# Six-axis collaborative robot arm, 10 kg

## Who needs it
Small and mid-sized factories that load machines, pick and pack in cells where people also work. They have no room for a fence and change the job often.

## Targets
- **Payload:** 10 kg at the tool face, moved or held still anywhere in reach
- **Reach:** at least 1,200 mm from the shoulder's level axis to the tool face, tool pointing straight out
- **Speed:** at least 130°/s at base and shoulder, 160°/s at the other joints
- **Travel:** at least ±150° at every joint, where the floor and the arm itself allow it
- **Repeatability:** ±0.1 mm
- **Mass:** at most 42 kg
- **Power:** 500 W in normal work
- **Life:** 20,000 h in two shifts
- **Volume:** 500 arms a year

## Safety and surroundings
- ISO 10218-1 and ISO/TS 15066
- The arm stays where it is when power fails or a stop is pressed
- Nothing outside that can snag a sleeve or a fixture
- IP54, 0 to 40 °C, indoors
- One failed joint can be exchanged on site with hand tools

## Must fit
- **Floor:** a 15 mm steel plate with four M10 threads on Ø176 and two Ø8 dowels on Ø128
- **Tool:** ISO 9409-1-63-4-M6, with an eight-pole M8 socket beside it
- **Cabinet:** a separate unit that gives 48 V DC, a CAN bus and two independent stop channels through one nine-pole M23 connector

## Who makes it
We are an automation builder with our own machine shop, paint line and assembly hall. Regular suppliers cover castings, forgings, sheet metal, extrusions, plastics, rubber, gears and electronics.

---

**What the shoulder has to hold**

The hard case is the arm stretched level with 10 kg on the tool. I set 606 mm from shoulder to elbow and 514 mm from elbow to wrist. With 103 mm from the last bend to the tool face, that gives 1,223 mm. The payload alone asks 10 × 9.81 × 1.223 = 120 Nm of J2. My estimate of the arm's own weight brings this to at most 259 Nm, and J3 sees at most 111 Nm. At J4 the tool face can lie √(127² + 103²) = 164 mm off the axis, so the payload asks 16 Nm, or about 20 Nm with the wrist. Turned outward, that wrist puts the tool face 1,284 mm from J2, which then sees up to 268 Nm, and J3 up to 120 Nm.

The motors could stand in the base and drive through belts or rods. That lightens the arm, but the drives would have to pass several joints that each turn ±150°. I put a complete drive in each joint instead.

One joint size for all six would be simple to stock. But a large module weighs about 9 kg against 2.2 kg for a small one. Three of them at 1.12 m would add some 220 Nm to J2, which takes it past the 459 Nm peak of a size 32 gear. So there are three sizes of one design: large (Ø152) for J1 and J2, medium (Ø120) for J3, small (Ø86) for the wrist.

Each joint is a T. Its output leaves at one end, its electronics sit under a cap at the other, and the previous or next link joins at the side port. The upper arm stands 86 + 95 = 181 mm beside J1. The elbow steps the forearm back by 123 mm and wrist 1 steps out by 127 mm, so J5 comes back to within 4 mm of the upper arm's plane.

**Gear, motor and brake in each joint**

I need a high ratio, no backlash and a hole through the middle for wires. A planetary gear of this ratio needs several stages and has play. A cup-type strain wave gear does it in one stage.

| | J1, J2 | J3 | J4–J6 |
|---|---|---|---|
| Gear | size 32, 120:1 | size 25, 100:1 | size 17, 100:1 |
| Motor | 3.4 Nm | 1.6 Nm | 0.5 Nm |
| Rated / peak at output | 330 / 459 Nm | 130 / 204 Nm | 39 / 70 Nm |
| Worst holding load | up to 268 Nm | up to 120 Nm | about 20 Nm |
| Brake at output | 456 Nm | 200 Nm | 50 Nm |

A size 25 gear at J2 would fail, as its peak of 204 Nm is below the holding load. The rated figures are motor torque times ratio at about 80% efficiency.

The motors run shut in and uncooled, so I keep the shear at the air gap low: 3.4 / (2π × 0.0395² × 0.023) = 15 kPa in the large one. To keep the joint short, the front end turns of the large and medium motors reach into a 1.5 mm groove of the front flange. Their rotors are a rim on a web, and the rim reaches round the end of the front bearing's seat.

One crossed roller bearing per joint carries all radial, axial and tilting load. J1's takes J2's peak as tilt: 459 Nm on a 100 mm roller circle makes 2 × 459 / 0.1 = 9.2 kN, to be confirmed with the bearing maker.

The motor shaft is hollow. A slow aluminium tube from the output runs through it, shields the wires and carries the output angle to the back. Two magnetic rings, one on the motor and one on the tube, face a single read head. A 19-bit output ring resolves 2π × 1,223 / 2¹⁹ = 0.015 mm at the tool. The head stands on three pillars beside the brake, and shims under its feet set the 0.5 mm gap.

**Housings, tubes and seams**

Each T has a gear room and a motor room with a web between them, and a port crossing in from the side. Milled from solid, a large one starts as a block of about 152 × 173 × 170 mm, or 12 kg. Pressure die casting can't draw steel cores out of those rooms. At 3,000 housings a year in three sizes, gravity die casting in A356 round a sand core fits. Walls are 5, 4.5 and 4 mm, and seats and faces get 1.5 mm for machining. The elbow is made the same way. The caps are 2.5 mm PC-ABS, injection moulded with 1° of draft.

The arms are 6063 tubes, Ø118 × 4 and Ø86 × 3.5, sawn and bored at the ends. Turned 6061 rings are bonded in over 30 mm and pinned. At J2's peak the upper tube sees 459,000 / 35,000 mm³ = 13 MPa in its bored end, before the pin holes' concentration. The bond sees 459,000 / (π × 55.5² × 30) = 1.6 MPa.

Axial screws through an outside flange would put their heads outside the barrel, where they snag. I use a spigot with countersunk screws round it, hidden under a stretched rubber band. A straight driver reaches them all, though under the shoulder only a short one fits. Large seams have 24 M4, the medium ones 20 M4 and the wrist 12 M3. The forearm's foot has the wrist's diameter but takes the elbow's torque, so it gets 24 M3. At J3's peak the worst one carries at most 2 × 204 / (24 × 0.0375) = 453 N.

At each turning seam a foam ring presses an acetal ring onto the neck and output flange that turn against it. Lip seals keep gear grease out of the motor, and a foam gasket seals each cap.

**Wires through six turning joints**

Nothing runs outside. Four twisted pairs pass from drive board to drive board: motor power, logic supply with its return, CAN, and the two stop lines. They are fine-stranded PTFE wire, and twist between a grommet in each joint's slow tube and one in its drive board. One stop line feeds the gate drivers. The other feeds the brake coils and enables the gate drivers' supply. Opening either removes torque and closes all brakes, while the encoders stay alive.

Each joint has its drive board under the cap, with every socket facing out. On J1 and J2 an extruded aluminium bridge takes the power stage's 6 W to the motor carrier.

**Building and exchanging a joint**

The rigid ring goes in first, then the output with the cup, so the teeth mesh in view. The motor follows from the back with the cam on its shaft, turned by its tail as it enters. Then come brake, code rings, read head and board. The modules are joined from the base upward, and the bands slide over the screws before the caps go on. To exchange a joint, I take off the caps, unplug the wires, push the bands aside and undo two seams. J3 needs a third, as its output's plugs lie at the forearm's foot.

**Check against the brief**

- **Payload:** not shown yet, though my estimate leaves room for long holds at full reach too. A size 32 gear allows about 281 Nm as a mean, against up to 268 Nm with the load's centre right on the tool face. J3's motor is rated for 130 Nm against up to 120 Nm. The load's centre may lie 90 mm off the face, which adds at most 98.1 × 0.09 = 9 Nm to each. Tubes 60 mm longer would put at least 98.1 × 0.12 = 12 Nm more on J2 and 6 Nm more on J3. At 280 Nm, a load whose centre lies just 30 mm off the face would pass the gear's limit. Both joints are still within a tenth of their limits, so the arm's own weight must be checked on the scales. The winding heat of a long hold at 40 °C must be worked out once the motors are matched.
- **Reach:** met, 1,223 mm.
- **Speed:** to be tested, as no catalogue motor is matched yet. The ratings give 150°/s and 180°/s. The arm joints reach the last tenth by field weakening, which still leaves 135°/s and 162°/s without it.
- **Travel:** met, ±175° in software, with no hard stops. With J3 at 150° the wrist's axis is 514 × sin 30° = 257 mm off the upper arm. Nearer to 175° the controller keeps the links apart.
- **Repeatability:** to be tested.
- **Mass:** met, 37 kg.
- **Power:** met by a limit in the controller. Without it the motors would take 10.5 A × 48 V = 504 W, and brakes, electronics and tool add about 86 W. So the controller holds the motors to a mean of 500 − 86 = 414 W by gentler acceleration, which costs cycle time.
- **Life:** to be tested. In the wrist the wires take 350° of twist over 116 mm, which is the design's least certain point. The life of the gears' wave generator bearings falls with the cube of the torque, and must be worked out from each joint's mean torque and speed.
- **Volume:** the chosen processes suit it, but the hours of machining and assembly per arm have yet to be set against what our shop can give.
- **Standards:** to be tested. Contact is sensed from motor current, without torque sensors. The performance level of the safety functions has to be calculated before release.
- **Holding without power:** met at rest, as every brake exceeds its load; the stopping distance from full speed is to be tested. Freeing someone who is trapped quickly is missed: moving a joint by hand then needs battery power from the cabinet and its cap unscrewed, which is slow. Each cap must get a flush, sealed button that opens its joint's brake while held, and works only on the cabinet's battery. The button's place, its seal and its leads to the drive board have to be worked out for all three caps. That battery must feed the brakes in short pulses, to be set by test, so that the arm sinks in small steps.
- **Nothing to snag:** met along the arm, but missed at the tool flange and the base, where the sockets stand out. Both need a smooth guard, unless the buyer accepts them bare, which I have yet to ask.
- **IP54 and 40 °C:** to be tested, motor heating above all.
- **Exchange on site:** met with hand tools.
- **Interfaces:** met, with four M10 bolts on Ø176, two Ø8 dowel holes on Ø128, an ISO 9409-1-63-4-M6 face with its eight-pole M8 socket, and a nine-pole M23 socket. The worst floor bolt sees 459 / (2 × 0.088) = 2.6 kN at J2's peak, with 15 mm of thread in the plate.

**Brakes out of reach**

The model that follows still has closed caps. I release no arm until the brake buttons with their pulsed battery feed are in.

design.py (build123d, millimetres) builds the pieces and their assembly, and ends with product, the parts list, where each made piece names the folder of its shop programs. Its other words: bodies: what moves as one, the first standing still; joins: how the copies of a body hold; joints: a tree, each at 0 in the pose drawn; couples: gears, screws, belts and cables; order: each copy with the way it comes from, and how far; show: about six seconds of the product at work; stands: false if it is held, hung or bolted down; mounted: what a wall, door or bench holds; part_of: the larger machine; yearly: how many are made in a year; spec: the ratings, loads, sizes and flows of such a product; drives: what moves each axis; tools: tool points with their payload; unit: two parts of one bought reducer or screw; harnesses: wires and cables with their ends, holds and runs, cut to length. Part 1 of 3:

FILE: design.py
"""Six-axis collaborative arm, 10 kg payload: six hollow servo joints in three sizes, two tubes, a base and a tool flange."""
import functools
import math
from collections import defaultdict, namedtuple

from build123d import *


Bolts = namedtuple("Bolts", "m length count circle first apart", defaults=(0, 0, 0))  # thread, screw length, number, pitch circle, angles
Ring = namedtuple("Ring", "bore d width")
Round = namedtuple("Round", "r")  # a rounded corner of a turned section
Disc = namedtuple("Disc", "d hole flat clip notch")  # a drive board; the flat faces the port and carries a cable clip, the notches pass the leads
PITCH = {2: 0.4, 2.5: 0.45, 3: 0.5, 4: 0.7, 5: 0.8, 6: 1, 8: 1.25}  # ISO 261 coarse
CLEAR = {2: 2.4, 2.5: 2.9, 3: 3.4, 4: 4.5, 5: 5.5, 6: 6.6, 8: 9, 10: 11}  # ISO 273 medium
HEAD = {2: 3.8, 2.5: 4.5, 3: 5.5, 4: 7, 5: 8.5, 6: 10, 8: 13, 10: 16}  # ISO 4762
KEY = {2: 1.5, 2.5: 2, 3: 2.5, 4: 3, 5: 4, 6: 5, 8: 6, 10: 8}
COUNTERBORE = {2: 4.4, 2.5: 5, 3: 6, 4: 8}
SUNK_HEAD, SINK = 2.24, 0.1  # ISO 10642 head, in thread diameters, and how far it lies under a neck's face
B6802, B6803, B6804, B6805, B6806 = Ring(15, 24, 5), Ring(17, 26, 5), Ring(20, 32, 7), Ring(25, 37, 7), Ring(30, 42, 7)
B6702, B6704, B6705 = Ring(15, 21, 4), Ring(20, 27, 4), Ring(25, 32, 4)
BALL_BEARINGS = {B6702: 6702, B6704: 6704, B6705: 6705, B6802: 6802, B6803: 6803, B6804: 6804, B6805: 6805, B6806: 6806}
LEAD, EDGE = 0.5, 0.3  # lead-in chamfer, broken edge
SLIP, RIM_PLAY, BOND = 0.05, 0.06, 0.1  # on the shaft's diameter: play of a pilot, of a seam (H7/f7), of a bonded seat
SNUG, SNUG_BOND = 0.01, 0.03  # the same for what centres the gear and the encoder (H7/h6, gauged)
SEAM_DRAW = 0.05  # a seam's threads stand so far off their countersinks, so that the heads draw its faces together
BEARING_GRIP, JOURNAL_GRIP = 0.012, 0.008  # a ball bearing's M7 seat in aluminium and its k5 journal
CIRCLIP_PLAY = 0.02  # the front bearing's circlips are picked by thickness, so that the motor shaft keeps the encoder's air gap
PLATE_NIP, HUB_NIP = 0.15, 0.01  # a crossed roller bearing's outer and inner ring stand so far proud, for the screws to clamp them
REAM_STOCK, REAM_ROOM = 0.2, 0.6  # a reamer's drill is so much thinner, and goes so much deeper
STOCK, CAST_ROUND = 1.5, 2  # left on castings for machining; their inside corners

# Links
SHOULDER_HEIGHT = 150
UPPER_ARM = 606
FOREARM = 514
ELBOW_OFFSET = 123  # from the upper arm's centre line to the forearm's

POSE = {"J1": -14, "J2": 19.8, "J3": 84.3, "J4": -9.4, "J5": 3, "J6": -19}
TRAVEL = 175  # each way from zero; the controller also keeps the links off each other and off the floor

# Common to all joints
SEAM_SLOPE = 26  # of the plane on which cap and housing meet
BAND_SEAT, SEAM_GAP, SHOULDER_W = 2, 0.5, 7
DOWEL_D, DOWEL_L, DOWEL_HOLE = 3, 8, 5.5  # clocks each seam
PORT_FLOOR, PORT_POCKET, PORT_RIB, PORT_RIBS = 9, 4.5, 4, 8  # ribbed floor of the side port
CAP_WALL, CAP_ROUND, CAP_DRAFT, BEVEL_BLEND = 2.5, 6, 1, 3
BEVEL_COVE = 2  # rounds the bevel's corners inside the cap
BEAD_T, BEAD_H, BEAD_ROUND = 1.7, 6.5, 1
CAP_LAP, CAP_PLAY = 2.5, 0.4  # the bead is a skirt over the housing's rim, and takes a push on the cap's side
WELL_D, WELL_WALL = 6.4, 1.7  # the cap's screw wells
GASKET_T, GASKET_GAP, GASKET_W = 3, 2, 3.2  # foam, squeezed by a third
SLIDE_SEAT, SLIDE_PLAY, SLIDE_T, WEB_STEP = 2, 0.25, 1.5, 3
SLIDE_FOAM_T, SLIDE_FOAM_GRIP = 1.5, 0.4  # squeezed by a third behind the slide ring, and tight in the housing's mouth
CUP_PILOT, CUP_FLOOR, CUP_WALL, CAM_PILOT = 1, 3, 0.5, 3
FLANGE_T, FLANGE_PILOT, NOSE_WALL, DISH = 3, 1.5, 3, 7
CARRIER_WALL, CARRIER_FOOT, CARRIER_BACK, BEARING_LIP, SPRING_ROOM = 2.5, 4, 5, 1.5, 1.5
SPRING_WAVES, SPRING_W, SPRING_SET, SPRING_SLIP = 4, 2.2, 0.6, 0.02  # the wave spring, its squeeze, and the play of the ring that it pushes
CODE_HUB, CODE_DISC, SHAFT_END, CODE_BEARING_Z = 5, 0.5, 4, 4.5  # from the brake's back
CODE_SEAT, CODE_T, TUBE_END, CODE_LIP, CODE_TOP = 10, 1.5, 14.5, 15, 16
MOTOR_SET, MOTOR_SET_Z, OUTPUT_SET, OUTPUT_SET_Z = Bolts(2, 5, 2, 0, 135, 90), 2.3, Bolts(2, 3, 2, 0, 135, 90), 13  # set screws of the code carriers
READER_GAP, SENSOR_T, READER_T, READER_ANGLE, READER_SPAN, READER_LEAD_ANGLE = 0.5, 1, 1.5, 90, 216, 135
READER_Z = CODE_SEAT + CODE_T + READER_GAP + SENSOR_T
READER_FOOT_D, READER_FOOT_H, READER_SLOT, READER_FEET = 7, 4.5, 0.4, (20, 160, 110)  # the first foot locates, the second clocks, the third only bears
READER_SHIM = Ring(4, 8, 0.5)  # DIN 988; stacked to 0.15 ... 0.85 in steps of 0.05 from the code rings' measured height, it sets the air gap
PILLAR_D, PILLAR_ROOM, PILLAR_PIN, PILLAR_ROOT, PILLAR_TIP, PILLAR_GRIP = 6, 1.5, 4, 4.5, 2.5, 0.02  # the read head's pillars, beside the brake
PILLAR_SCREW, PILLAR_THREAD = Bolts(2, 6, len(READER_FEET)), 5.5
BOARD_Z, BOARD_T = 18, 1.6
BRIDGE_L, BRIDGE_T, BRIDGE_DROP, BRIDGE_HOLE = 58, 4, 2.5, 6.6  # heat bridge of J1 and J2; its back drops under the motor socket's pins
BRIDGE_TIP, BRIDGE_LAND, BRIDGE_WEB, BRIDGE_TOE = 14, 30, 44.5, 57.5  # from the axis
BRIDGE_BOLTS = Bolts(4, 8, 2, 108, 257, 26)
GAP_PAD_T, GAP_PAD_ROOM = 1.5, 1.2
SPACER_AF, SPACER_STUD, SPACER_THREAD = 5, 5, 7
BRAKE_GRIP, BRAKE_LEAD_ANGLE, ENCODER_LEAD_ANGLE, MOTOR_LEAD_ANGLE = 11.5, 90, 145, 210
TUBE_COLLAR, GROMMET_L, DRIVER_WAY = 2, 6, 8
GROMMET_LIP, GROMMET_GRIP, CLIP_WALL, CLIP_JAW = 1.5, 0.6, 1, 2.4
BUNDLE, TOOL_BUNDLE = 4.5, 2.4  # the grommets' bore, on the trunk and on its last section
AIR_GAP, COIL_GAP, COIL_INSET = 0.5, 1, 2.5  # round the rotor, round the end turns, and from these to the stator's outside
ROTOR_RIM, ROTOR_WEB, ROTOR_HUB, ROTOR_HUB_INSET = 6.5, 5, 4, 2  # an arm joint's rotor: magnets with their yoke, web and hub

# The three joint sizes. z runs along the axis from the side port's centre toward the cap, x out of the port.
JOINT_TABLE = {
    "name": ("Large", "Medium", "Small"),
    "gear": (32, 25, 17),
    "ratio": (120, 100, 100),
    "d": (152, 120, 86),
    "front": (84, 67, 64),
    "port": (86, 67, 53),
    "band": (11, 12, 10),
    "seam": (46, 49, 35),
    "top": (95, 88, 75),
    "bevel": (28, 23, 0),  # depth of the crescent on the cap's far side
    "blend": ((6, 15), (5, 13), (6, 12)),  # width of the blend round the port: in the crotch, on the flank
    "posts": (Bolts(3, 8, 3, 94, 60), Bolts(3, 8, 3, 94, 60), Bolts(3, 8, 3, 54, 60)),
    "wall": (5, 4.5, 4),
    "rim": (138, 108, 75),  # pilot of a seam
    "band_grip": (0.8, 0.7, 0.6),  # a side: the free band's bore lies so far under its neck
    "band_wall": (2.8, 2.7, 2.6),
    "seam_bolts": (Bolts(4, 12, 24, 0, 7.5), Bolts(4, 12, 20, 0, 9), Bolts(3, 8, 12, 0, 7.5)),
    "seam_z": (5.1, 5.5, 4.4),
    "window": ((16, 34), (16, 26), (14, 16)),  # wire way in the port's floor: width, run toward the cap
    "mouth": (144, 115, 80),
    "plate_t": (7, 5.5, 5),
    "plate_bolts": (Bolts(4, 12, 12, 130, 15), Bolts(3, 10, 16, 107), Bolts(2.5, 8, 8, 72, 22.5)),
    "roller": (Ring(80, 120, 16), Ring(70, 100, 13), Ring(50, 66, 8)),
    "inner_lip": (88, 78, 53.5),  # shoulders that clear the bearing's seals
    "outer_lip": (111, 92, 61),
    "hub_lip": (3, 3, 2),
    "hub_pilot": (3, 5, 3),
    "cup_sink": (0, 10, 0),  # the cup stands so deep in the hub
    "hub_bolts": (Bolts(6, 20, 12, 66, 15), Bolts(5, 16, 12, 56, 15), Bolts(4, 12, 6, 40, 30)),
    "cup": (Ring(26, 82, 28), Ring(20, 63, 24), Ring(12, 43, 20)),  # bore, outside, length to the rigid ring
    "cup_boss": (52, 40, 27),
    "cup_bolts": (Bolts(8, 20, 8, 40), Bolts(6, 16, 8, 30), Bolts(4, 12, 8, 20)),
    "block_t": (5, 4, 3),
    "ring_d": (110, 85, 60),
    "ring_t": (14, 10, 6.5),
    "ring_bolts": (Bolts(5, 22, 16, 100), Bolts(4, 16, 16, 75), Bolts(3, 12, 16, 54)),
    "cam_t": (8, 7, 5),
    "cam_bolts": (Bolts(4, 12, 4, 41, 45), Bolts(3, 10, 4, 34, 45), Bolts(2.5, 8, 4, 26, 45)),
    "web": (Ring(88, 0, 9), Ring(67, 0, 7), Ring(47, 0, 6.5)),
    "collar": (Ring(30, 50, 4), Ring(25, 41, 3), Ring(20, 32, 3)),  # of the motor shaft: cam pilot, outside, width
    "seal": (Ring(32, 42, 4), Ring(28, 35, 4), Ring(19, 27, 4)),
    "inner_seal": (Ring(20, 26, 4), Ring(16, 22, 3), Ring(11, 17, 4)),  # in the motor shaft, on the cable tube
    "front_bearing": (B6806, B6805, B6803),
    "rear_bearing": (B6805, B6804, B6802),
    "code_bearing": (B6705, B6704, B6702),
    "spring_t": (0.55, 0.45, 0.3),  # preloads of 80, 75 and 60 N
    "circlip": (Ring(29.2, 33.8, 1.5), Ring(24.2, 27.7, 1.2), Ring(16.4, 19.9, 1.2)),  # type SW, without lugs
    "bore_circlip": (Ring(38.6, 43.2, 1.5), Ring(33.4, 38, 1.5), Ring(23.3, 26.8, 1.2)),  # type SB; takes the cam's thrust while a load is lowered
    "rotor_seat": (28, 23, 16.5),
    "stator": (Ring(80, 115, 23), Ring(60, 85, 20), Ring(36, 60, 14)),  # the arm joints' rated torque asks under 16 kPa of the air gap, as they run shut and uncooled
    "slots": (24, 24, 18),
    "poles": (20, 20, 16),
    "end_turn": (5, 4.5, 4.5),
    "coil_sink": (FLANGE_PILOT, FLANGE_PILOT, 0),  # depth of the front flange's groove for the end turns
    "back_gap": (COIL_GAP, COIL_GAP, 1.5),  # from the end turns to the carrier's back
    "rotor_lap": (3, 4, 0),  # the rotor's rim stands so far before its hub, round the front bearing
    "motor_d": (139, 107, 76),
    "motor_bolts": (Bolts(4, 16, 6, 130, 30), Bolts(3, 12, 6, 100, 30), Bolts(2.5, 12, 6, 70.5, 30)),
    "lead_slot": ((50, 8, 16), (37, 6, 14), (26.2, 4, 9)),  # for the motor leads: radius, width, length
    "brake": (Ring(32, 84, 18), Ring(26, 66, 16), Ring(20, 47, 14)),
    "brake_bolts": (Bolts(4, 16, 3, 74), Bolts(3, 16, 3, 58), Bolts(2.5, 16, 3, 41.6)),
    "tube": (20, 16, 11),
    "tube_bore": (17, 14, 9),
    "board": (Disc(104, 13, 44, 5.2, 6), Disc(104, 13, 44, 5.2, 6), Disc(74, 12, 29, 5.2, 4)),
    "cap_spacer": (8, 8, 12),
    # Ratings
    "roller_name": ("RB8016", "RB7013", "RA5008"),
    "motor_nm": (3.4, 1.6, 0.5),
    "motor_watts": (960, 450, 150),
    "motor_amps": (18, 9, 3.5),
    "brake_nm": (3.8, 2, 0.5),
    "brake_watts": (12, 10, 6),
    "rated": (330, 130, 39),  # the motor's torque through a gear of 78 to 82% efficiency
    "peak": (459, 204, 70),  # the gear's limit for starting and stopping
    "speed": (150, 180, 180),
    "roller_grams": (700, 350, 80),
    "gear_grams": ((480, 130, 280), (220, 65, 135), (75, 25, 50)),  # rigid ring, flexspline, wave generator
    "motor_grams": ((1080, 410), (480, 240), (200, 70)),
    "brake_grams": ((560, 60), (310, 35), (125, 15)),
}


class Size:
    """One column of the table, and the stations that follow from it, from the output to the cap."""

    def __init__(self, column, **changes):
        self.__dict__.update({name: row[column] for name, row in JOINT_TABLE.items()}, **changes)
        self.reach = self.front + self.band
        self.port_d = self.d - 2
        self.neck_d = self.d - 2 * BAND_SEAT
        self.neck_l = self.band - SEAM_GAP
        self.throat = self.rim - 2 * SHOULDER_W
        self.dowel_r = (self.rim - SHOULDER_W) / 2
        self.seam_thread = self.seam_bolts.length - (self.neck_d - self.rim) / 2 + 1.5
        self.hub_t = self.hub_pilot + self.roller.width + self.hub_lip
        self.hub_deck = self.hub_t - self.cup_sink
        self.plate_sink = self.plate_bolts.m + 0.3
        self.slide_foam = Ring(self.mouth + SLIDE_FOAM_GRIP - 2 * GASKET_W, self.mouth + SLIDE_FOAM_GRIP, SLIDE_FOAM_T)
        self.flats = self.rear_bearing.bore - 1
        self.output_code = Ring(self.tube + 6, self.tube + 14, CODE_T)
        self.motor_code = Ring(self.tube + 18, self.tube + 26, CODE_T)
        self.code_hub = self.code_bearing.d + 4
        self.pillar_r = (self.brake.d + PILLAR_D) / 2 + PILLAR_ROOM
        self.pillar_h = self.brake.width + READER_Z - READER_FOOT_H - READER_SHIM.width
        self.z_plate = SLIDE_SEAT - self.front
        self.z_roller = self.z_plate + self.plate_t
        self.z_shoulder = self.z_roller + PLATE_NIP
        self.z_gear_room = self.z_roller + self.roller.width + 4
        self.z_hub = self.z_roller - self.hub_pilot
        self.z_cup = self.z_hub + self.hub_deck - CUP_PILOT
        self.z_ring = self.z_cup + self.cup.width
        self.z_web = self.z_ring + self.ring_t
        self.z_motor = self.z_web + self.web.width
        self.z_window = max(0, self.z_motor + STOCK + self.window[0] / 2 + 0.5)  # keeps the wire way behind the web
        self.z_seal = self.z_web + self.collar.width + 1
        self.z_front_bearing = self.z_seal + self.seal.width + 1
        self.z_circlip = self.z_front_bearing + self.front_bearing.width
        self.z_carrier = self.z_motor + FLANGE_T
        self.z_stack = self.z_carrier + FLANGE_PILOT - self.coil_sink + COIL_GAP + self.end_turn
        self.z_rotor_hub = self.z_stack + self.rotor_lap
        self.z_nose = self.z_rotor_hub - AIR_GAP
        self.z_brake = self.z_stack + self.stator.width + self.end_turn + self.back_gap + CARRIER_BACK
        self.z_spring = self.z_brake - BEARING_LIP - SPRING_ROOM
        self.z_rear_bearing = self.z_spring - self.rear_bearing.width
        self.z_code = self.z_brake + self.brake.width
        self.z_board = self.z_code + BOARD_Z
        self.z_boss = self.z_board + BOARD_T + self.cap_spacer
        self.seam_plane = Plane(Pos(0, 0, self.seam) * Rot(0, -SEAM_SLOPE, 0))
        self.rim_plane = Plane(Pos(0, 0, CAP_LAP) * self.seam_plane.location)
        self.port_plane = Plane(Pos(self.port, 0, 0) * Rot(0, 90, 0))


LARGE, MEDIUM, SMALL = SIZES = [Size(column) for column in range(3)]
FORE = Size(2, seam_bolts=Bolts(3, 10, 24, 0, 7.5))  # the small seam at the forearm's foot, which carries the elbow's torque

# Base
BASE_D, BASE_H = 150, SHOULDER_HEIGHT - LARGE.reach
FLOOR_BOLTS, FLOOR_WASHER = Bolts(10, 35, 4, 176, 45), Ring(10.5, 20, 2)  # ISO 4762 on ISO 7089
FLOOR_PLATE = 15  # the base is bolted to a tapped steel plate of this thickness, which belongs to the cell
LUG_W, LUG_H, LUG_ROOT, LUG_FILLET, LUG_SPOT = 24, 18, 38, 30, 22
BASE_FLAT, BASE_FLAT_H, BASE_FLATS = 71.5, BASE_H - 2, (90, 180, 270)  # milled between the lugs, on the drum's front and sides
BASE_FLOOR, BASE_HATCH, HATCH_REBATE = 13, 82, 92
BASE_DOWELS, BASE_DOWEL_DEPTH = Bolts(8, 0, 2, 128, 90), 10
COVER_D, COVER_T, COVER_SEAT, COVER_BOLTS, COVER_THREAD = 110, 3, 3.5, Bolts(3, 8, 4, 99, 45), 6
EARTH_BOLT, EARTH_THREAD, EARTH_LUG = Bolts(4, 6, 1, 104, 90), 6, 1  # the earth wire's lug lies under the head, on bare metal
INLET_M, INLET_PITCH, INLET_Z, INLET_SPOT, INLET_SEAT, INLET_TAIL, INLET_POLES = 20, 1.5, 29, 30, 73, 13, 9  # M23 socket at the back

# Tubes and their ends
UPPER_TUBE_D, FORE_TUBE_D = 118, 86
UPPER_WALL, FORE_WALL, SPIGOT_L, SPIGOT_WALL, END_LIP, END_RING, END_HAUNCH = 4, 3.5, 30, 4, 1.5, 15, 6
PIN_D, PIN_L, PIN_ANGLE = 5, 8, 30  # two flush pins at the back clock and lock each bonded end
MOUNT_W, MOUNT_L, MOUNT_H, MOUNT_IN = 12, 19, 6, 60  # tie mounts in the upper tube and the forearm's rings
FLARE_EDGE, FLARE_RISE, FLARE_H, FLARE_ROUND, FLARE_BLEND = 3, 9, 15, 2, 8
ELBOW_RUN, ELBOW_DROP = 80, ELBOW_OFFSET - MEDIUM.reach
ELBOW_WALL, ELBOW_LEDGE = 5, 6
UPPER_TUBE_L = UPPER_ARM - LARGE.port - LARGE.band - FLARE_H - MEDIUM.port - MEDIUM.band - END_LIP
FORE_TUBE_L = FOREARM - ELBOW_RUN - SMALL.port - 2 * (SMALL.band + END_LIP)
ELBOW_EXIT = Plane(Pos(ELBOW_RUN, 0, -ELBOW_DROP) * Rot(0, 90, 0))

# Tool flange; its face is ISO 9409-1-63-4-M6
TOOL_D, TOOL_L, TOOL_CHAMFER, PAD_H = 88, 29, 4, 5
TOOL_BOLTS, TOOL_THREAD = Bolts(6, 0, 4, 63, 45), 7.5
TOOL_SPIGOT, TOOL_SPIGOT_L, TOOL_RECESS, TOOL_RECESS_DEPTH, TOOL_DOWEL, TOOL_DOWEL_DEPTH = 80, 6.5, 40, 9, 6, 7
PAD_RING, PAD_LAND, PAD_LOBE, PAD_FILLET = 54, 64, 15, 4.5
SOCKET_M, SOCKET_PITCH, SOCKET_Z, SOCKET_SPOT, SOCKET_SEAT, SOCKET_L, SOCKET_TAIL = 8, 1, -10, 13, 43, 7, 9
TOOL_ROOM, TOOL_RELIEF, TOOL_BOARD_D, TOOL_BOARD_BOLTS = 16, Ring(0, 42, 1), 58, Bolts(2.5, 6, 2, 49, 25)
INSULATOR_T = 0.25

# Sockets on the boards, and their pins
BUS_VOLTS = 48
ARM_SOCKETS = {"bore power": (-19, 34), "port power": (29, 26), "bore bus": (12, 17), "port bus": (28, -7),
               "motor": (5, -40), "brake": (0, 41), "encoder": (-33, 26), "winding": (-40, -13)}
WRIST_SOCKETS = {"bore power": (-11.5, 24.5), "port power": (21.2, 12), "bore bus": (5, 16), "port bus": (11, 1.5),
                 "motor": (1, -27), "brake": (0, 28), "encoder": (-22.5, 13), "winding": (-27, -9)}
MOTOR_PEG_D, MOTOR_PEG_X = 3, -3  # of the arm board's Mega-Fit socket, from its middle
ARM_MOTOR_NETS, WRIST_MOTOR_NETS = ("U", "V", None, "W"), ("U", "V", "W")
TOOL_SOCKETS = {"arm": (-9, -15), "tool": (9, -18)}
POWER_NETS, TOOL_FEED_NETS = ("GND", "+48V"), ("RTN", "VLOGIC", "CANH", "CANL")
BUS_NETS = (*TOOL_FEED_NETS, None, None, "VGATE", "VBRAKE")  # two empty ways keep the stop lines off the others
BRAKE_NETS, WINDING_NETS = ("VBRAKE", "BRAKE"), ("WINDING", "GND")
ENCODER_NETS = ("+3V3", "GND", "ENC_CS", "ENC_CLK", "ENC_DATA", "ENC_A", "ENC_B", "ENC_Z")
TOOL_NETS = ("AI2", "AI3", "DI1", "DI0", "+24V", "DO1", "DO0", "GND")

UP = (Align.CENTER, Align.CENTER, Align.MIN)
DOWN = (Align.CENTER, Align.CENTER, Align.MAX)


# ---- Sketches and features that many pieces share

def polar(r, angle, *z):
    return (r * math.cos(math.radians(angle)), r * math.sin(math.radians(angle)), *z)


def spots(bolts):
    return [polar(bolts.circle / 2, bolts.first + k * (bolts.apart or 360 / bolts.count)) for k in range(bolts.count)]


def pattern(bolts, z, down=False):
    """Places on a face at z; each one's own z points out of the face."""
    return [Pos(x, y, z) * Rot(180 * down, 0, 0) for x, y in spots(bolts)]


def pillar_places(s, z):
    return [Pos(polar(s.pillar_r, angle, z)) for angle in READER_FEET]


def around(bolts, d, z):
    """Places round the diameter d, z outward."""
    return [Rot(0, 0, bolts.first + k * (bolts.apart or 360 / bolts.count)) * Pos(d / 2, 0, z) * Rot(0, 90, 0) for k in range(bolts.count)]


def radial(s, d, draw=0):
    """Places of a seam's screws."""
    return around(s.seam_bolts, d, s.seam_z + draw)


def pin_places(d, z, side=0):
    """Places of a tube end's pins on the diameter d, z outward."""
    return [Rot(0, 0, side + angle) * Pos(d / 2, 0, z) * Rot(0, 90, 0) for angle in (-PIN_ANGLE, PIN_ANGLE)]


def corners(section):
    """(radius, z) of a half section given as (diameter, z), (diameter, z, chamfer) or (diameter, z, Round); the last stay sharp here."""
    points, out = [(row[0] / 2, row[1]) for row in section], []
    for k, (row, here) in enumerate(zip(section, points)):
        if len(row) == 2 or isinstance(row[2], Round):
            out.append(here)
            continue
        for other in (points[k - 1], points[(k + 1) % len(points)]):
            share = row[2] / math.dist(here, other)
            out.append(tuple(a + (b - a) * share for a, b in zip(here, other)))
    return out


def half_section(section, plane=Plane.XY):
    """The sketch that is revolved about the plane's z."""
    with BuildSketch(Plane(plane.origin, plane.x_dir, -plane.y_dir)) as sketch:
        with BuildLine():
            Polyline(corners(section), close=True)
        make_face()
        for d, z, corner in (row for row in section if isinstance(row[-1], Round)):
            fillet(sketch.vertices().sort_by_distance((d / 2, z))[0], corner.r)
    return sketch.sketch


def ring_section(bore, d, width, edge=EDGE):
    return [(bore, 0, edge), (d, 0, edge), (d, width, edge), (bore, width, edge)]


def drill_depth(m, thread):
    return thread + 2.5 * PITCH[m]


def bored(places, d, depth):
    with Locations(*places):
        Cylinder(d / 2, depth, align=DOWN, mode=Mode.SUBTRACT)


def tapped(places, m, thread):
    """Blind threads, with the tap drill's run-out."""
    bored(places, m, thread)
    bored(places, m - PITCH[m], drill_depth(m, thread))


def pin_holes(places):
    bored([place * Pos(0, 0, 1) for place in places], PIN_D + BOND, PIN_L)


def neck_section(s, root):
    """The female half of a seam, on its shoulder at z = 0; the band lies on it."""
    return [(s.throat, -root), (s.neck_d, -root), (s.neck_d, s.neck_l, EDGE), (s.rim, s.neck_l, LEAD), (s.rim, 0), (s.throat, 0)]


def neck_holes(s, plane):
    """Countersunk screw holes round a neck, and the dowel hole in its shoulder."""
    m = s.seam_bolts.m
    with Locations(*(plane.location * place for place in radial(s, s.neck_d + 2 * EDGE))):
        CounterSinkHole(CLEAR[m] / 2, SUNK_HEAD * m / 2 + SINK + EDGE, (s.neck_d - s.rim) / 2 + 1, 90)
    bored([plane.location * Pos(s.dowel_r, 0)], DOWEL_D, DOWEL_HOLE)


def rim_holes(s):
    """Threads round the male half of a seam, and the dowel hole in its face at z = 0."""
    tapped(radial(s, s.rim, SEAM_DRAW), s.seam_bolts.m, s.seam_thread)
    bored([Pos(s.dowel_r, 0) * Rot(180, 0, 0)], DOWEL_D + 0.1, DOWEL_HOLE)


# ---- Housings

def port_blend(s):
    """Sections of the blend between barrel and port, from the rear crotch over one flank to the front one."""
    big, small, sink = s.d / 2, s.port_d / 2, 0.12
    crotch, flank = s.blend
    sections = []
    for step in range(25):
        turn = math.pi * step / 24
        turn += 0.25 * math.sin(2 * turn)
        y, z = small * math.sin(turn), small * math.cos(turn)
        root = Vector(math.sqrt(big ** 2 - y ** 2), y, z)
        width = crotch + (flank - crotch) * math.sin(turn) ** 2
        out_of_port, out_of_barrel = Vector(0, y, z) / small, Vector(root.X, y, 0) / big
        on_port = root + Vector(width, 0, 0) - out_of_port * sink
        swing = math.degrees(math.atan2(y, root.X) + width * math.sin(turn) / big)
        on_barrel = Vector(polar(big - sink, swing, z + width * math.cos(turn)))
        inside = root - (out_of_port + out_of_barrel).normalized() * 2
        sections.append(Wire([Edge.make_bezier(on_port, root, on_barrel), Edge.make_line(on_barrel, inside), Edge.make_line(inside, on_port)]))
    return sections


@functools.cache
def housing_skin(s):
    """The solid T, running on past the faces that are machined."""
    blend = Solid.make_loft(port_blend(s))
    with BuildPart() as skin:
        with Locations((0, 0, -s.front - 3 * STOCK)):
            Cylinder(s.d / 2, s.front + s.top + 3 * STOCK, rotation=(0, 0, 180), align=UP)
        with Locations(Rot(0, 90, 0)):
            Cylinder(s.port_d / 2, s.port + s.band + 3 * STOCK, align=UP)
        add([blend, blend.mirror(Plane.XZ)])
    return skin.part


@functools.cache
def housing_room(s):
    """What the sand core leaves hollow: gear room and motor room with the web between them"""
    inside, past = s.d - 2 * s.wall, 2 * s.d
    z_boss, z_seat = s.z_gear_room, s.z_web - WEB_STEP
    with BuildPart() as room:
        with Locations((0, 0, z_boss)):
            Cylinder(inside / 2, s.top + 20 - z_boss, rotation=(0, 0, 180), align=UP)
        with Locations(Rot(0, 90, 0)):
            Cylinder(s.port_d / 2 - s.wall, s.port - PORT_FLOOR, align=UP)
        split(bisect_by=Plane.XY.offset(z_boss))
        web = [(0, z_seat), (past, z_seat), (past, s.z_motor + STOCK), (0, s.z_motor + STOCK)]
        revolve(half_section(web), mode=Mode.SUBTRACT)
        bore, eye = s.ring_d - 2 * STOCK, s.web.bore - 2 * STOCK
        seat, z_lip = s.roller.d - 2 * STOCK, s.z_roller + s.roller.width - STOCK
        revolve(half_section([(0, -s.front - 25), (seat, -s.front - 25), (seat, z_lip), (bore, z_lip), (bore, s.z_web - STOCK),
                              (eye, s.z_web - STOCK), (eye, s.z_motor + 5), (0, s.z_motor + 5)]))
    return room.part


@functools.cache
def port_pockets(s):
    """Pockets between the ribs of the port's floor, and the wire way through it"""
    width, run = s.window
    with BuildPart() as pockets:
        with BuildSketch(s.port_plane.offset(2 * STOCK)):
            with Locations((-run / 2 - s.z_window, 0)):
                SlotCenterToCenter(run, width)
        extrude(amount=-PORT_FLOOR - 2 * STOCK - 1)
        with BuildSketch(s.port_plane.offset(2 * STOCK)):
            Circle(s.throat / 2 - 1 - CAST_ROUND)
            with PolarLocations(0, PORT_RIBS // 2, angular_range=180):
                Rectangle(s.rim, PORT_RIB + 2 * CAST_ROUND, mode=Mode.SUBTRACT)
            with Locations((-run / 2 - s.z_window, 0)):
                SlotCenterToCenter(run, width + 2 * (PORT_RIB + CAST_ROUND), mode=Mode.SUBTRACT)
            offset(amount=CAST_ROUND)
        extrude(amount=-PORT_POCKET - 2 * STOCK)
        fillet(pockets.edges().filter_by_position(Axis.X, s.port - PORT_POCKET - 0.1, s.port - PORT_POCKET + 0.1), CAST_ROUND - LEAD)
    return pockets.part


def housing_bore(s):
    """Mouth, crossed roller seat, rigid ring seat and motor pilot, all cut from the front."""
    z_lip, z_seat = s.z_roller + s.roller.width, s.z_web - WEB_STEP
    return [(s.mouth + 2 * LEAD, -s.front), (s.mouth, LEAD - s.front), (s.mouth, s.z_shoulder), (s.roller.d, s.z_shoulder, LEAD), (s.roller.d, z_lip),
            (s.outer_lip, z_lip), (s.outer_lip, s.z_gear_room + 1), (s.ring_d + 2 * LEAD, z_seat), (s.ring_d, z_seat + LEAD),
            (s.ring_d, s.z_web), (s.web.bore, s.z_web, EDGE)]


def motor_seat(s):
    return [(s.web.bore, s.z_motor, LEAD), (s.motor_d + 1, s.z_motor), (s.motor_d + 1, s.z_motor + 2 * STOCK)]


def plate_thread(s):
    return s.plate_bolts.length - s.plate_t + s.plate_sink + 1.2


def make_housing(s):
    skin, room, pockets = housing_skin(s), housing_room(s), port_pockets(s)
    with BuildPart() as part:
        add(skin)
        split(bisect_by=s.rim_plane, keep=Keep.BOTTOM)
        split(bisect_by=s.port_plane, keep=Keep.BOTTOM)
        split(bisect_by=Plane.XY.offset(-s.front))
        revolve(half_section(neck_section(s, 1), s.port_plane), Axis.X)
        add(room, mode=Mode.SUBTRACT)
        add(pockets, mode=Mode.SUBTRACT)
        revolve(half_section([(0, -s.front), *housing_bore(s), *motor_seat(s), (0, s.z_motor + 2 * STOCK)]), mode=Mode.SUBTRACT)
        tapped(pattern(s.plate_bolts, s.z_shoulder, down=True), s.plate_bolts.m, plate_thread(s))
        bored(pattern(s.ring_bolts, s.z_motor), s.ring_bolts.m, s.web.width)
        bored(pattern(s.motor_bolts, s.z_motor), s.motor_bolts.m, s.web.width + WEB_STEP)
        neck_holes(s, s.port_plane)
    return part.part


# ---- Caps, gaskets and bands

def cap_low(s):
    return s.seam - s.d / 2 * math.tan(math.radians(SEAM_SLOPE))


def cap_dome(s, inset=0):
    """The cap's outside, or its inside by the inset: a drafted drum with a round edge and a crescent bevel."""
    bottom, top = cap_low(s) - 5, s.top - inset
    r = s.d / 2 - inset
    with BuildPart() as dome:
        with Locations((0, 0, bottom)):
            Cone(r, r - (top - bottom) * math.tan(math.radians(CAP_DRAFT)), top - bottom, align=UP)
        fillet(dome.edges().sort_by(Axis.Z)[-1], CAP_ROUND - inset)
        if s.bevel:
            shift = s.d / 4  # the bevel is a 45 degree cone about an axis toward the port
            crown = shift + s.d / 2 - s.bevel - inset * math.sqrt(2)
            with Locations((shift, 0, s.top + 1)):
                Cone(crown + s.top + 1, crown - 1, s.top + 2, align=DOWN, mode=Mode.INTERSECT)
            fillet(dome.faces().filter_by(GeomType.CONE).sort_by(SortBy.AREA)[0].edges(), BEVEL_COVE if inset else BEVEL_BLEND)
    return dome.part


def slanted(size):
    return size / math.cos(math.radians(SEAM_SLOPE))


def seam_drum(s, proud, height, edge=0):
    """A drafted drum round the housing, whose ends lie parallel to the seam."""
    with BuildPart() as drum:
        for z in (-1, height):
            r = s.d / 2 + proud - z * math.tan(math.radians(CAP_DRAFT))
            with BuildSketch(Plane(Pos(0, 0, z) * s.seam_plane.location)):
                Ellipse(slanted(r), r)
        loft()
        if edge:
            fillet(drum.faces().filter_by(GeomType.PLANE).sort_by(Axis.Z)[-1].edges(), edge)
    return drum.part


def cap_outside(s):
    """The solid cap with its bead and screw wells, running on below the seam."""
    dome, bead = cap_dome(s), seam_drum(s, BEAD_T, BEAD_H, BEAD_ROUND)
    with BuildPart() as part:
        add(dome)
        add(bead)
        with Locations(*pattern(s.posts, s.z_boss + CAP_WALL)):
            Cone(WELL_D / 2, WELL_D / 2 + 0.4, 20, align=UP, mode=Mode.SUBTRACT)
            Cone(CLEAR[3] / 2, CLEAR[3] / 2 + 0.05, CAP_WALL, align=DOWN, mode=Mode.SUBTRACT)
    return part.part


def cap_room(s):
    dome, skirt = cap_dome(s, CAP_WALL), seam_drum(s, CAP_PLAY, CAP_LAP + slanted(GASKET_GAP))
    with BuildPart() as room:
        add(dome)
        add(skirt)
        with Locations(*pattern(s.posts, s.z_boss)):
            Cone(WELL_D / 2 + WELL_WALL, WELL_D / 2 + WELL_WALL + 0.4, 20, align=UP, mode=Mode.SUBTRACT)
    return room.part


def make_cap(s):
    outside, room = cap_outside(s), cap_room(s)
    with BuildPart() as part:
        add(outside)
        add(room, mode=Mode.SUBTRACT)
        split(bisect_by=s.seam_plane)
    return part.part


def gasket_radii(s):
    """Half axes of the gasket's outer and inner edge."""
    long, short = slanted(s.d / 2) - 0.7, s.d / 2 - 0.3
    return (long, short), (long - GASKET_W, short - GASKET_W)


def make_cap_gasket(s):
    outer, inner = gasket_radii(s)
    with BuildPart() as part:
        with BuildSketch():
            Ellipse(*outer)
            Ellipse(*inner, mode=Mode.SUBTRACT)
        extrude(amount=GASKET_T)
    return part.part


def make_seam_band(s):
    """At its free size; on the neck it is stretched by its grip."""
    with BuildPart() as part:
        with BuildSketch():
            Circle(s.neck_d / 2 - s.band_grip + s.band_wall)
            Circle(s.neck_d / 2 - s.band_grip, mode=Mode.SUBTRACT)
        extrude(amount=s.neck_l)
    return part.part


# ---- Base

def base_section():
    s, tips = LARGE, FLOOR_BOLTS.circle + LUG_W + 1
    top, rebate = BASE_H + s.neck_l, COVER_SEAT + GASKET_GAP
    return [(COVER_D + 0.6, 0, EDGE), (tips, 0), (tips, LUG_H - 1.5), (BASE_D, LUG_ROOT), (BASE_D, BASE_H, EDGE), (s.neck_d, BASE_H), (s.neck_d, top, EDGE),
            (s.rim, top, LEAD), (s.rim, BASE_H), (s.throat, BASE_H, EDGE), (s.throat, BASE_FLOOR), (BASE_HATCH, BASE_FLOOR, LEAD),
            (BASE_HATCH, rebate, EDGE), (HATCH_REBATE, rebate), (HATCH_REBATE, COVER_SEAT, EDGE), (COVER_D + 0.6, COVER_SEAT)]


def base_outline():
    """The drum and four round lugs, joined by hollow arcs."""
    drum, tip, centre = BASE_D / 2 + EDGE, LUG_W / 2, FLOOR_BOLTS.circle / 2
    far = drum + LUG_FILLET
    half = math.degrees(math.acos((far ** 2 + centre ** 2 - (tip + LUG_FILLET) ** 2) / (2 * far * centre)))
    with BuildSketch() as outline:
        with BuildLine():
            for angle in range(FLOOR_BOLTS.first, 360, 90):
                hole = Vector(polar(centre, angle))
                left, right = (hole + (Vector(polar(far, angle + way * half)) - hole).normalized() * tip for way in (-1, 1))
                RadiusArc(polar(drum, angle - half), left, LUG_FILLET)
                ThreePointArc(left, polar(centre + tip, angle), right)
                RadiusArc(right, polar(drum, angle + half), LUG_FILLET)
                ThreePointArc(polar(drum, angle + half), polar(drum, angle + 45), polar(drum, angle + 90 - half))
        make_face()
    return outline.sketch


INLET = Pos(INLET_SEAT, 0, INLET_Z) * Rot(0, 90, 0)


def make_base():
    with BuildPart() as part:
        revolve(half_section(base_section()))
        extrude(base_outline(), SHOULDER_HEIGHT, mode=Mode.INTERSECT)
        with Locations(*(Rot(0, 0, angle) * Pos(BASE_FLAT, 0) for angle in BASE_FLATS)):
            Box(LUG_W, BASE_D / 2, BASE_FLAT_H, align=(Align.MIN, Align.CENTER, Align.MIN), mode=Mode.SUBTRACT)
        bored(pattern(FLOOR_BOLTS, LUG_ROOT), LUG_SPOT, LUG_ROOT - LUG_H)
        bored(pattern(FLOOR_BOLTS, LUG_H), CLEAR[FLOOR_BOLTS.m], LUG_H)
        bored(pattern(BASE_DOWELS, 0, down=True), BASE_DOWELS.m, BASE_DOWEL_DEPTH)
        tapped(pattern(COVER_BOLTS, COVER_SEAT, down=True), COVER_BOLTS.m, COVER_THREAD)
        tapped(pattern(EARTH_BOLT, BASE_FLOOR), EARTH_BOLT.m, EARTH_THREAD)
        bored([INLET * Pos(0, 0, 5)], INLET_SPOT, 5)
        bored([INLET], INLET_M, 15)
        neck_holes(LARGE, Plane.XY.offset(BASE_H))
    return part.part


def make_base_cover():
    """Shuts the wiring hatch under the base"""
    with BuildPart() as part:
        Cylinder(COVER_D / 2, COVER_T, align=UP)
        with Locations(*pattern(COVER_BOLTS, 0, down=True)):
            CounterSinkHole(CLEAR[COVER_BOLTS.m] / 2, SUNK_HEAD * COVER_BOLTS.m / 2, counter_sink_angle=90)
    return part.part


def make_base_gasket():
    """Lies in the hatch's rebate, inside the cover's screws"""
    with BuildPart() as part:
        with BuildSketch():
            Circle(HATCH_REBATE / 2 - LEAD)
            Circle(BASE_HATCH / 2 + LEAD, mode=Mode.SUBTRACT)
        extrude(amount=GASKET_T)
    return part.part


# ---- Upper arm, elbow and forearm

def tube_seat(d, wall):
    return d - 2 * wall + 1


def tube_end_section(s, d, wall, lip):
    """The male half of a seam, a lip, and a spigot that is bonded into the tube."""
    spigot, z = tube_seat(d, wall) - BOND, lip[-1][1]
    bore, inside = s.rim - 2 * END_RING, tube_seat(d, wall) - 2 * SPIGOT_WALL
    outside = [(s.rim - RIM_PLAY, 0, LEAD), (s.rim - RIM_PLAY, s.band), *lip, (spigot, z), (spigot, z + SPIGOT_L, 1), (inside, z + SPIGOT_L, LEAD)]
    if bore >= inside:
        return [(inside, 0, 1), *outside]
    return [(bore, 0, 1), *outside, (inside, s.band, END_HAUNCH), (bore, s.band, 1)]


def lower_flange_section():
    s = LARGE
    flare = [(s.d - 1, s.band, EDGE), (s.d - 1, s.band + FLARE_EDGE, Round(FLARE_ROUND)), (UPPER_TUBE_D, s.band + FLARE_RISE, Round(FLARE_BLEND)), (UPPER_TUBE_D, s.band + FLARE_H)]
    return tube_end_section(s, UPPER_TUBE_D, UPPER_WALL, flare)


def top_ring_section():
    return tube_end_section(MEDIUM, UPPER_TUBE_D, UPPER_WALL, [(UPPER_TUBE_D, MEDIUM.band), (UPPER_TUBE_D, MEDIUM.band + END_LIP)])


def forearm_ring_section():
    return tube_end_section(SMALL, FORE_TUBE_D, FORE_WALL, [(FORE_TUBE_D, SMALL.band, EDGE), (FORE_TUBE_D, SMALL.band + END_LIP)])


def spigot_pins(section, sides=(0,)):
    end = max(row[1] for row in section)
    spigot = max(row[0] for row in section if row[1] == end)
    return [place for side in sides for place in pin_places(spigot, end - SPIGOT_L / 2, side)]


def tube_pins(d, length):
    return [*pin_places(d, SPIGOT_L / 2), *pin_places(d, length - SPIGOT_L / 2)]


FORE_RING_PINS = spigot_pins(forearm_ring_section(), (0, 180))  # one pair of holes for each end of the forearm


def make_lower_flange():
    with BuildPart() as part:
        revolve(half_section(lower_flange_section()))
        rim_holes(LARGE)
        pin_holes(spigot_pins(lower_flange_section()))
    return part.part


def make_top_ring():
    with BuildPart() as part:
        revolve(half_section(top_ring_section()))
        rim_holes(MEDIUM)
        pin_holes(spigot_pins(top_ring_section()))
    return part.part


def make_forearm_ring():
    with BuildPart() as part:
        revolve(half_section(forearm_ring_section()))
        rim_holes(FORE)
        pin_holes(FORE_RING_PINS)
    return part.part


def arm_tube_section(d, wall, length):
    seat, bore, deep = tube_seat(d, wall), d - 2 * wall, SPIGOT_L + 2
    return [(seat, 0, LEAD), (d, 0), (d, length), (seat, length, LEAD), (seat, length - deep), (bore, length - deep - 1), (bore, deep + 1), (seat, deep)]


def make_upper_tube():
    with BuildPart() as part:
        revolve(half_section(arm_tube_section(UPPER_TUBE_D, UPPER_WALL, UPPER_TUBE_L)))
        pin_holes(tube_pins(UPPER_TUBE_D, UPPER_TUBE_L))
    return part.part


def make_forearm_tube():
    with BuildPart() as part:
        revolve(half_section(arm_tube_section(FORE_TUBE_D, FORE_WALL, FORE_TUBE_L)))
        pin_holes(tube_pins(FORE_TUBE_D, FORE_TUBE_L))
    return part.part


@functools.cache
def elbow_body(wall=0):
    """Round sections that fan from the elbow joint's diameter to the forearm's; inner and outer line are quarter ellipses."""
    sections = []
    for turn in (0, 22.5, 45, 67.5, 90):
        across, along = polar(1, turn)
        inner, outer = (Vector(ELBOW_RUN - (ELBOW_RUN + way * MEDIUM.d / 2) * across, 0, -(ELBOW_DROP + way * SMALL.d / 2) * along) for way in (-1, 1))
        chord = inner - outer
        plane = Plane((inner + outer) / 2, chord, chord.cross(Vector(0, 1, 0)))
        sections.append(Face(Wire.make_circle(chord.length / 2 - wall, plane)))
    with BuildPart() as body:
        loft(sections)
    return body.part


ELBOW_ENDS = ((MEDIUM, Plane.XY), (FORE, ELBOW_EXIT))


def elbow_room(stock=0):
    """The hollow, with a ledge behind each neck"""
    body = elbow_body(ELBOW_WALL)
    with BuildPart() as room:
        add(body)
        for s, plane in ELBOW_ENDS:
            split(bisect_by=plane.offset(-ELBOW_LEDGE - 2), keep=Keep.BOTTOM)
        for s, plane in ELBOW_ENDS:
            with Locations(plane.offset(-ELBOW_LEDGE - 3)):
                Cylinder(s.throat / 2 - stock, 50, align=UP)
    return room.part


def make_elbow():
    body, room = elbow_body(), elbow_room()
    with BuildPart() as part:
        add(body)
        for s, plane in ELBOW_ENDS:
            revolve(half_section(neck_section(s, 1), plane), Axis(plane.origin, plane.z_dir))
        add(room, mode=Mode.SUBTRACT)
        for s, plane in ELBOW_ENDS:
            neck_holes(s, plane)
    return part.part


# ---- Tool flange

def tool_flange_section():
    s, z_cone = SMALL, TOOL_SPIGOT_L - TOOL_L
    z_recess, z_relief = TOOL_RECESS_DEPTH - TOOL_L, -TOOL_ROOM - TOOL_RELIEF.width
    return [(0, z_recess), (TOOL_RECESS, z_recess), (TOOL_RECESS, -TOOL_L, LEAD), (TOOL_SPIGOT, -TOOL_L, LEAD), (TOOL_SPIGOT, z_cone),
            (TOOL_D, z_cone + TOOL_CHAMFER), (TOOL_D, 0, LEAD), (s.neck_d, 0), (s.neck_d, s.neck_l, EDGE), (s.rim, s.neck_l, LEAD), (s.rim, 0),
            (s.throat, 0, EDGE), (s.throat, -TOOL_ROOM), (TOOL_RELIEF.d, -TOOL_ROOM), (TOOL_RELIEF.d, z_relief), (0, z_relief)]


def pad_outline(spare=0):
    """The raised face: a ring round the recess, a lobe under each thread, a wide pad under the dowel and a land opposite."""
    far = TOOL_SPIGOT / 2 + 2
    with BuildSketch() as pads:
        Circle(PAD_RING / 2 + spare)
        with PolarLocations(0, 2, TOOL_BOLTS.first, 180):
            Rectangle(2 * far, PAD_LOBE)
        for r, middle in ((far, 0), (PAD_LAND / 2, 180)):
            with BuildLine():
                arc = CenterArc((0, 0), r, middle - 45, 90)
                Polyline(arc @ 1, (0, 0), arc @ 0)
            make_face()
        fillet([v for v in pads.vertices() if math.hypot(v.X, v.Y) < TOOL_SPIGOT / 2 - PAD_FILLET], PAD_FILLET)
    return pads.sketch


SOCKET = Pos(SOCKET_SEAT, 0, SOCKET_Z) * Rot(0, 90, 0)


def make_tool_flange():
    pads = pad_outline()
    with BuildPart() as part:
        revolve(half_section(tool_flange_section()))
        with BuildSketch(Plane.XY.offset(-TOOL_L)):
            Circle(TOOL_D)
            add(pads, mode=Mode.SUBTRACT)
        extrude(amount=PAD_H, mode=Mode.SUBTRACT)
        tapped(pattern(TOOL_BOLTS, -TOOL_L, down=True), TOOL_BOLTS.m, TOOL_THREAD)
        bored([Pos(TOOL_BOLTS.circle / 2, 0, -TOOL_L) * Rot(180, 0, 0)], TOOL_DOWEL, TOOL_DOWEL_DEPTH)
        tapped(pattern(TOOL_BOARD_BOLTS, -TOOL_ROOM), TOOL_BOARD_BOLTS.m, TOOL_BOARD_BOLTS.length)
        bored([SOCKET * Pos(0, 0, 2)], SOCKET_SPOT, 2)
        bored([SOCKET], SOCKET_M, 15)
        neck_holes(SMALL, Plane.XY)
    return part.part


# ---- Made pieces inside a joint

def output_flange_section(s):
    """Its lip is ground to the width of the bearing that it gets, to leave the nip."""
    top, floor, dish = s.z_roller + s.reach, s.z_hub + s.reach - HUB_NIP, s.hub_bolts.circle + HEAD[s.hub_bolts.m] + 2
    return [(dish, 0, LEAD), (s.rim - RIM_PLAY, 0, LEAD), (s.rim - RIM_PLAY, s.neck_l, EDGE), (s.inner_lip, s.neck_l), (s.inner_lip, top, EDGE),
            (s.roller.bore + SLIP, top, EDGE), (s.roller.bore + SLIP, floor), (s.tube + 6, floor, EDGE), (s.tube + 6, DISH, 2), (dish, DISH)]


def make_output_flange(s):
    with BuildPart() as part:
        revolve(half_section(output_flange_section(s)))
        bored(pattern(s.hub_bolts, DISH, down=True), CLEAR[s.hub_bolts.m], s.z_hub + s.reach - DISH)
        rim_holes(s)
    return part.part


def gear_hub_section(s):
    lip, floor = s.hub_t - s.hub_lip, s.hub_deck - CUP_PILOT
    well = [(s.cup.d + 2, s.hub_t, LEAD), (s.cup.d + 2, s.hub_deck, 1)] if s.cup_sink else []
    return [(s.tube, 0, LEAD), (s.roller.bore, 0, LEAD), (s.roller.bore, lip), (s.inner_lip, lip, EDGE), (s.inner_lip, s.hub_t, EDGE), *well,
            (s.cup_boss, s.hub_deck, EDGE), (s.cup_boss, floor), (s.tube, floor, EDGE)]


def make_gear_hub(s):
    """Carries the flexspline, and is the clamp plate of the crossed roller bearing's inner ring."""
    with BuildPart() as part:
        revolve(half_section(gear_hub_section(s)))
        for bolts in (s.hub_bolts, s.cup_bolts):
            bored(pattern(bolts, s.hub_t), bolts.m, s.hub_t)
    return part.part


def clamp_plate_section(s):
    return ring_section(s.outer_lip, s.mouth - 0.2, s.plate_t, LEAD)


def make_clamp_plate(s):
    bolts = s.plate_bolts
    with BuildPart() as part:
        revolve(half_section(clamp_plate_section(s)))
        with Locations(*pattern(bolts, 0, down=True)):
            CounterBoreHole(CLEAR[bolts.m] / 2, COUNTERBORE[bolts.m] / 2, s.plate_sink)
    return part.part


def slide_ring_section(s):
    """A face seal: it stands with the housing, and the foam in its rebate presses it on the turning neck."""
    bore, d, width = s.rim - 8, s.mouth - 0.2, SLIDE_SEAT + SEAM_GAP - SLIDE_PLAY
    return [(bore, 0), (d, 0), (d, SLIDE_T, EDGE), (s.slide_foam.bore, SLIDE_T), (s.slide_foam.bore, width, EDGE), (bore, width, EDGE)]


def make_slide_ring(s):
    with BuildPart() as part:
        revolve(half_section(slide_ring_section(s)))
    return part.part


def make_slide_foam(s):
    with BuildPart() as part:
        with BuildSketch():
            Circle(s.slide_foam.d / 2)
            Circle(s.slide_foam.bore / 2, mode=Mode.SUBTRACT)
        extrude(amount=s.slide_foam.width)
    return part.part

def clamp_block_section(s):
    """No wider than the cup's boss, so that the diaphragm flexes freely."""
    return ring_section(s.cup.bore, s.cup_boss, s.block_t)


def make_clamp_block(s):
    with BuildPart() as part:
        revolve(half_section(clamp_block_section(s)))
        with Locations(*pattern(s.cup_bolts, s.block_t)):
            Hole(CLEAR[s.cup_bolts.m] / 2)
    return part.part


def motor_shaft_section(s):
    """From the cam's pilot, which holds the inner seal: collar, seal journal, front bearing, circlip groove, rotor seat, rear bearing, tail."""
    bearing, groove, rotor, rear, spring, end = (z - s.z_web for z in (s.z_front_bearing, s.z_circlip, s.z_rotor_hub, s.z_rear_bearing, s.z_spring, s.z_code + SHAFT_END))
    bore, pilot, tail, land = s.tube + 1, s.collar.bore - SNUG, s.rear_bearing.bore - SNUG, groove + s.circlip.width + CIRCLIP_PLAY
    front, journal, floor = s.front_bearing.bore + JOURNAL_GRIP, s.rear_bearing.bore + JOURNAL_GRIP, s.inner_seal.width - CAM_PILOT
    return [(s.inner_seal.d, -CAM_PILOT, LEAD), (pilot, -CAM_PILOT, EDGE), (pilot, 0), (s.collar.d, 0, EDGE), (s.collar.d, s.collar.width, EDGE), (s.seal.bore, s.collar.width),
            (s.seal.bore, bearing, EDGE), (front, bearing), (front, groove), (s.circlip.bore, groove), (s.circlip.bore, land), (front, land), (front, rotor),
            (s.rotor_seat - BOND, rotor), (s.rotor_seat - BOND, rear), (journal, rear), (journal, spring), (tail, spring + LEAD),
            (tail, end, EDGE), (bore, end), (bore, floor, EDGE), (s.inner_seal.d, floor)]


def make_motor_shaft(s):
    with BuildPart() as part:
        revolve(half_section(motor_shaft_section(s)))
        bored(pattern(s.cam_bolts, s.collar.width), s.cam_bolts.m, s.collar.width)
        with BuildSketch(Plane.XY.offset(s.z_brake + 1 - s.z_web)):  # two flats drive the brake hub
            Circle(s.collar.d / 2)
            Rectangle(s.collar.d, s.flats, mode=Mode.SUBTRACT)
        extrude(amount=s.brake.width + SHAFT_END, mode=Mode.SUBTRACT)
    return part.part


def front_flange_section(s):
    """The front bearing lies between a lip and a circlip, and locates the shaft both ways."""
    seal, bearing, groove, end = (z - s.z_motor for z in (s.z_seal, s.z_front_bearing, s.z_circlip, s.z_nose))
    lip, nose, back = min(s.seal.d, s.front_bearing.d) - 3, s.front_bearing.d + 2 * NOSE_WALL, FLANGE_T + FLANGE_PILOT
    seat, land = s.front_bearing.d - BEARING_GRIP, groove + s.bore_circlip.width + CIRCLIP_PLAY
    return [(s.seal.d, seal, LEAD), (s.web.bore - SNUG, seal, LEAD), (s.web.bore - SNUG, 0), (s.motor_d, 0, EDGE), (s.motor_d, FLANGE_T, EDGE),
            (s.stator.d - SLIP, FLANGE_T), (s.stator.d - SLIP, back, EDGE), (nose, back), (nose, end, EDGE), (seat, end, LEAD),
            (seat, land), (s.bore_circlip.d, land), (s.bore_circlip.d, groove), (seat, groove),
            (seat, bearing), (lip, bearing), (lip, seal + s.seal.width), (s.seal.d, seal + s.seal.width)]


def end_turn_groove(s):
    """In the front flange's back, inside the carrier's pilot: inside, outside, depth."""
    return Ring(s.stator.bore, s.stator.d - 2 * (COIL_INSET - COIL_GAP), s.coil_sink)


def make_front_flange(s):
    groove = end_turn_groove(s)
    with BuildPart() as part:
        revolve(half_section(front_flange_section(s)))
        if groove.width:
            with BuildSketch(Plane.XY.offset(FLANGE_T + FLANGE_PILOT)):
                Circle(groove.d / 2)
                Circle(groove.bore / 2, mode=Mode.SUBTRACT)
            extrude(amount=-groove.width, mode=Mode.SUBTRACT)
        bored(pattern(s.motor_bolts, FLANGE_T), CLEAR[s.motor_bolts.m], FLANGE_T)
    return part.part


def motor_carrier_section(s):
    back, stack, nose = (z - s.z_carrier for z in (s.z_brake, s.z_stack + s.stator.width, s.z_rear_bearing))
    body, deck, seat = s.stator.d + 2 * CARRIER_WALL, s.posts.circle + 9, s.rear_bearing.d + SPRING_SLIP
    outside = [(body, back - CARRIER_BACK), (deck, back - CARRIER_BACK), (deck, back, EDGE)] if deck > body else [(body, back, EDGE)]
    return [(s.stator.d, 0, LEAD), (s.motor_d, 0, EDGE), (s.motor_d, CARRIER_FOOT), (body, CARRIER_FOOT), *outside, (seat - 4, back, EDGE),
            (seat - 4, back - BEARING_LIP), (seat, back - BEARING_LIP), (seat, nose, LEAD), (s.stator.d - 2, nose), (s.stator.d - 2, stack), (s.stator.d, stack)]


def end_turn_room(s):
    """The ring-shaped pocket round the rear bearing: inside, outside, depth."""
    return Ring(s.rear_bearing.d + 2 * NOSE_WALL, s.stator.d - 2.2, s.z_brake - CARRIER_BACK - s.z_rear_bearing)


def make_motor_carrier(s):
    """Holds the stator; its back is the rear flange, with rear bearing, brake, spacers and the read head's pillars."""
    back, room, (r, width, length) = s.z_brake - s.z_carrier, end_turn_room(s), s.lead_slot
    with BuildPart() as part:
        revolve(half_section(motor_carrier_section(s)))
        with BuildSketch(Plane.XY.offset(back - CARRIER_BACK)):
            Circle(room.d / 2)
            Circle(room.bore / 2, mode=Mode.SUBTRACT)
        extrude(amount=-room.width, mode=Mode.SUBTRACT)
        with BuildSketch(Plane.XY.offset(back)):
            with PolarLocations(r, 1, MOTOR_LEAD_ANGLE):
                SlotOverall(length, width, rotation=90)
        extrude(amount=-CARRIER_BACK, mode=Mode.SUBTRACT)
        bored(pattern(s.motor_bolts, CARRIER_FOOT), CLEAR[s.motor_bolts.m], CARRIER_FOOT)
        if s.posts.circle > s.stator.d:  # ways for the driver through the overhanging back
            bored(pattern(s.motor_bolts, back), DRIVER_WAY, CARRIER_BACK)
        for bolts in (s.brake_bolts, s.posts, *([BRIDGE_BOLTS] if s is LARGE else [])):
            bored(pattern(bolts, back), bolts.m, CARRIER_BACK)
        bored(pillar_places(s, back), PILLAR_PIN, CARRIER_BACK)
        bored(pillar_places(s, back), PILLAR_PIN - REAM_STOCK, CARRIER_BACK + REAM_ROOM)
    return part.part


def reader_pillar_section(s):
    root, tip, top = PILLAR_PIN + PILLAR_GRIP, PILLAR_PIN - 2 * SNUG, s.pillar_h + PILLAR_TIP
    return [(0, -PILLAR_ROOT), (root, -PILLAR_ROOT, EDGE), (root, 0), (PILLAR_D, 0), (PILLAR_D, s.pillar_h), (tip, s.pillar_h), (tip, top, EDGE), (0, top)]


def make_reader_pillar(s):
    """A stepped dowel: its root is pressed into a hole that is reamed true to the rear bearing's seat, and its tip pilots the read head."""
    with BuildPart() as part:
        revolve(half_section(reader_pillar_section(s)))
        tapped([Pos(0, 0, s.pillar_h + PILLAR_TIP)], PILLAR_SCREW.m, PILLAR_THREAD)
    return part.part


def cable_tube_section(s):
    d, end = s.tube - SNUG_BOND, s.z_code + TUBE_END - s.z_hub
    return [(s.tube_bore, -TUBE_COLLAR, LEAD), (s.tube + 3, -TUBE_COLLAR, EDGE), (s.tube + 3, 0), (d, 0), (d, end, LEAD), (s.tube_bore, end)]


def make_cable_tube(s):
    with BuildPart() as part:
        revolve(half_section(cable_tube_section(s)))
    return part.part


def motor_code_carrier_section(s):
    """Held on the motor shaft by set screws. The code bearing slides in onto a shoulder, which levels the two code rings, and lifts off it as the tube warms."""
    bore, code, seat = s.rear_bearing.bore, s.motor_code, s.code_bearing.d + SNUG
    under, floor, pilot = CODE_SEAT - 3, CODE_BEARING_Z + s.code_bearing.width, s.motor_code.bore - SNUG_BOND
    return [(bore, -CODE_HUB, EDGE), (bore + 3.5, -CODE_HUB, EDGE), (bore + 3.5, CODE_DISC), (s.code_hub, CODE_DISC, EDGE), (s.code_hub, under), (code.d, under, EDGE),
            (code.d, CODE_SEAT), (pilot, CODE_SEAT), (pilot, CODE_SEAT + 1, EDGE), (code.bore - 3, CODE_SEAT + 1), (code.bore - 3, floor), (seat, floor, EDGE),
            (seat, CODE_BEARING_Z), (s.code_bearing.d - 2, CODE_BEARING_Z), (s.code_bearing.d - 2, SHAFT_END), (bore, SHAFT_END, EDGE)]


def make_motor_code_carrier(s):
    with BuildPart() as part:
        revolve(half_section(motor_code_carrier_section(s)))
        bored(around(MOTOR_SET, s.code_hub + 1, MOTOR_SET_Z), MOTOR_SET.m, MOTOR_SET.length + 2)
    return part.part


def output_code_carrier_section(s):
    """Stands on the code bearing and is turned by the cable tube, through set screws; its lip covers the tube's end and stays clear of it."""
    code, journal, pilot = s.output_code, s.code_bearing.bore + JOURNAL_GRIP, s.output_code.bore - SNUG_BOND
    shoulder, z = s.code_bearing.bore + 2, CODE_BEARING_Z + s.code_bearing.width
    return [(s.tube, CODE_BEARING_Z, EDGE), (journal, CODE_BEARING_Z, EDGE), (journal, z), (shoulder, z), (shoulder, z + LEAD), (code.d, z + LEAD, EDGE), (code.d, CODE_SEAT),
            (pilot, CODE_SEAT), (pilot, CODE_TOP, EDGE), (s.tube_bore, CODE_TOP, LEAD), (s.tube_bore, CODE_LIP), (s.tube, CODE_LIP)]


def make_output_code_carrier(s):
    with BuildPart() as part:
        revolve(half_section(output_code_carrier_section(s)))
        bored(around(OUTPUT_SET, s.output_code.bore + 1, OUTPUT_SET_Z), OUTPUT_SET.m, OUTPUT_SET.length + 2)
    return part.part
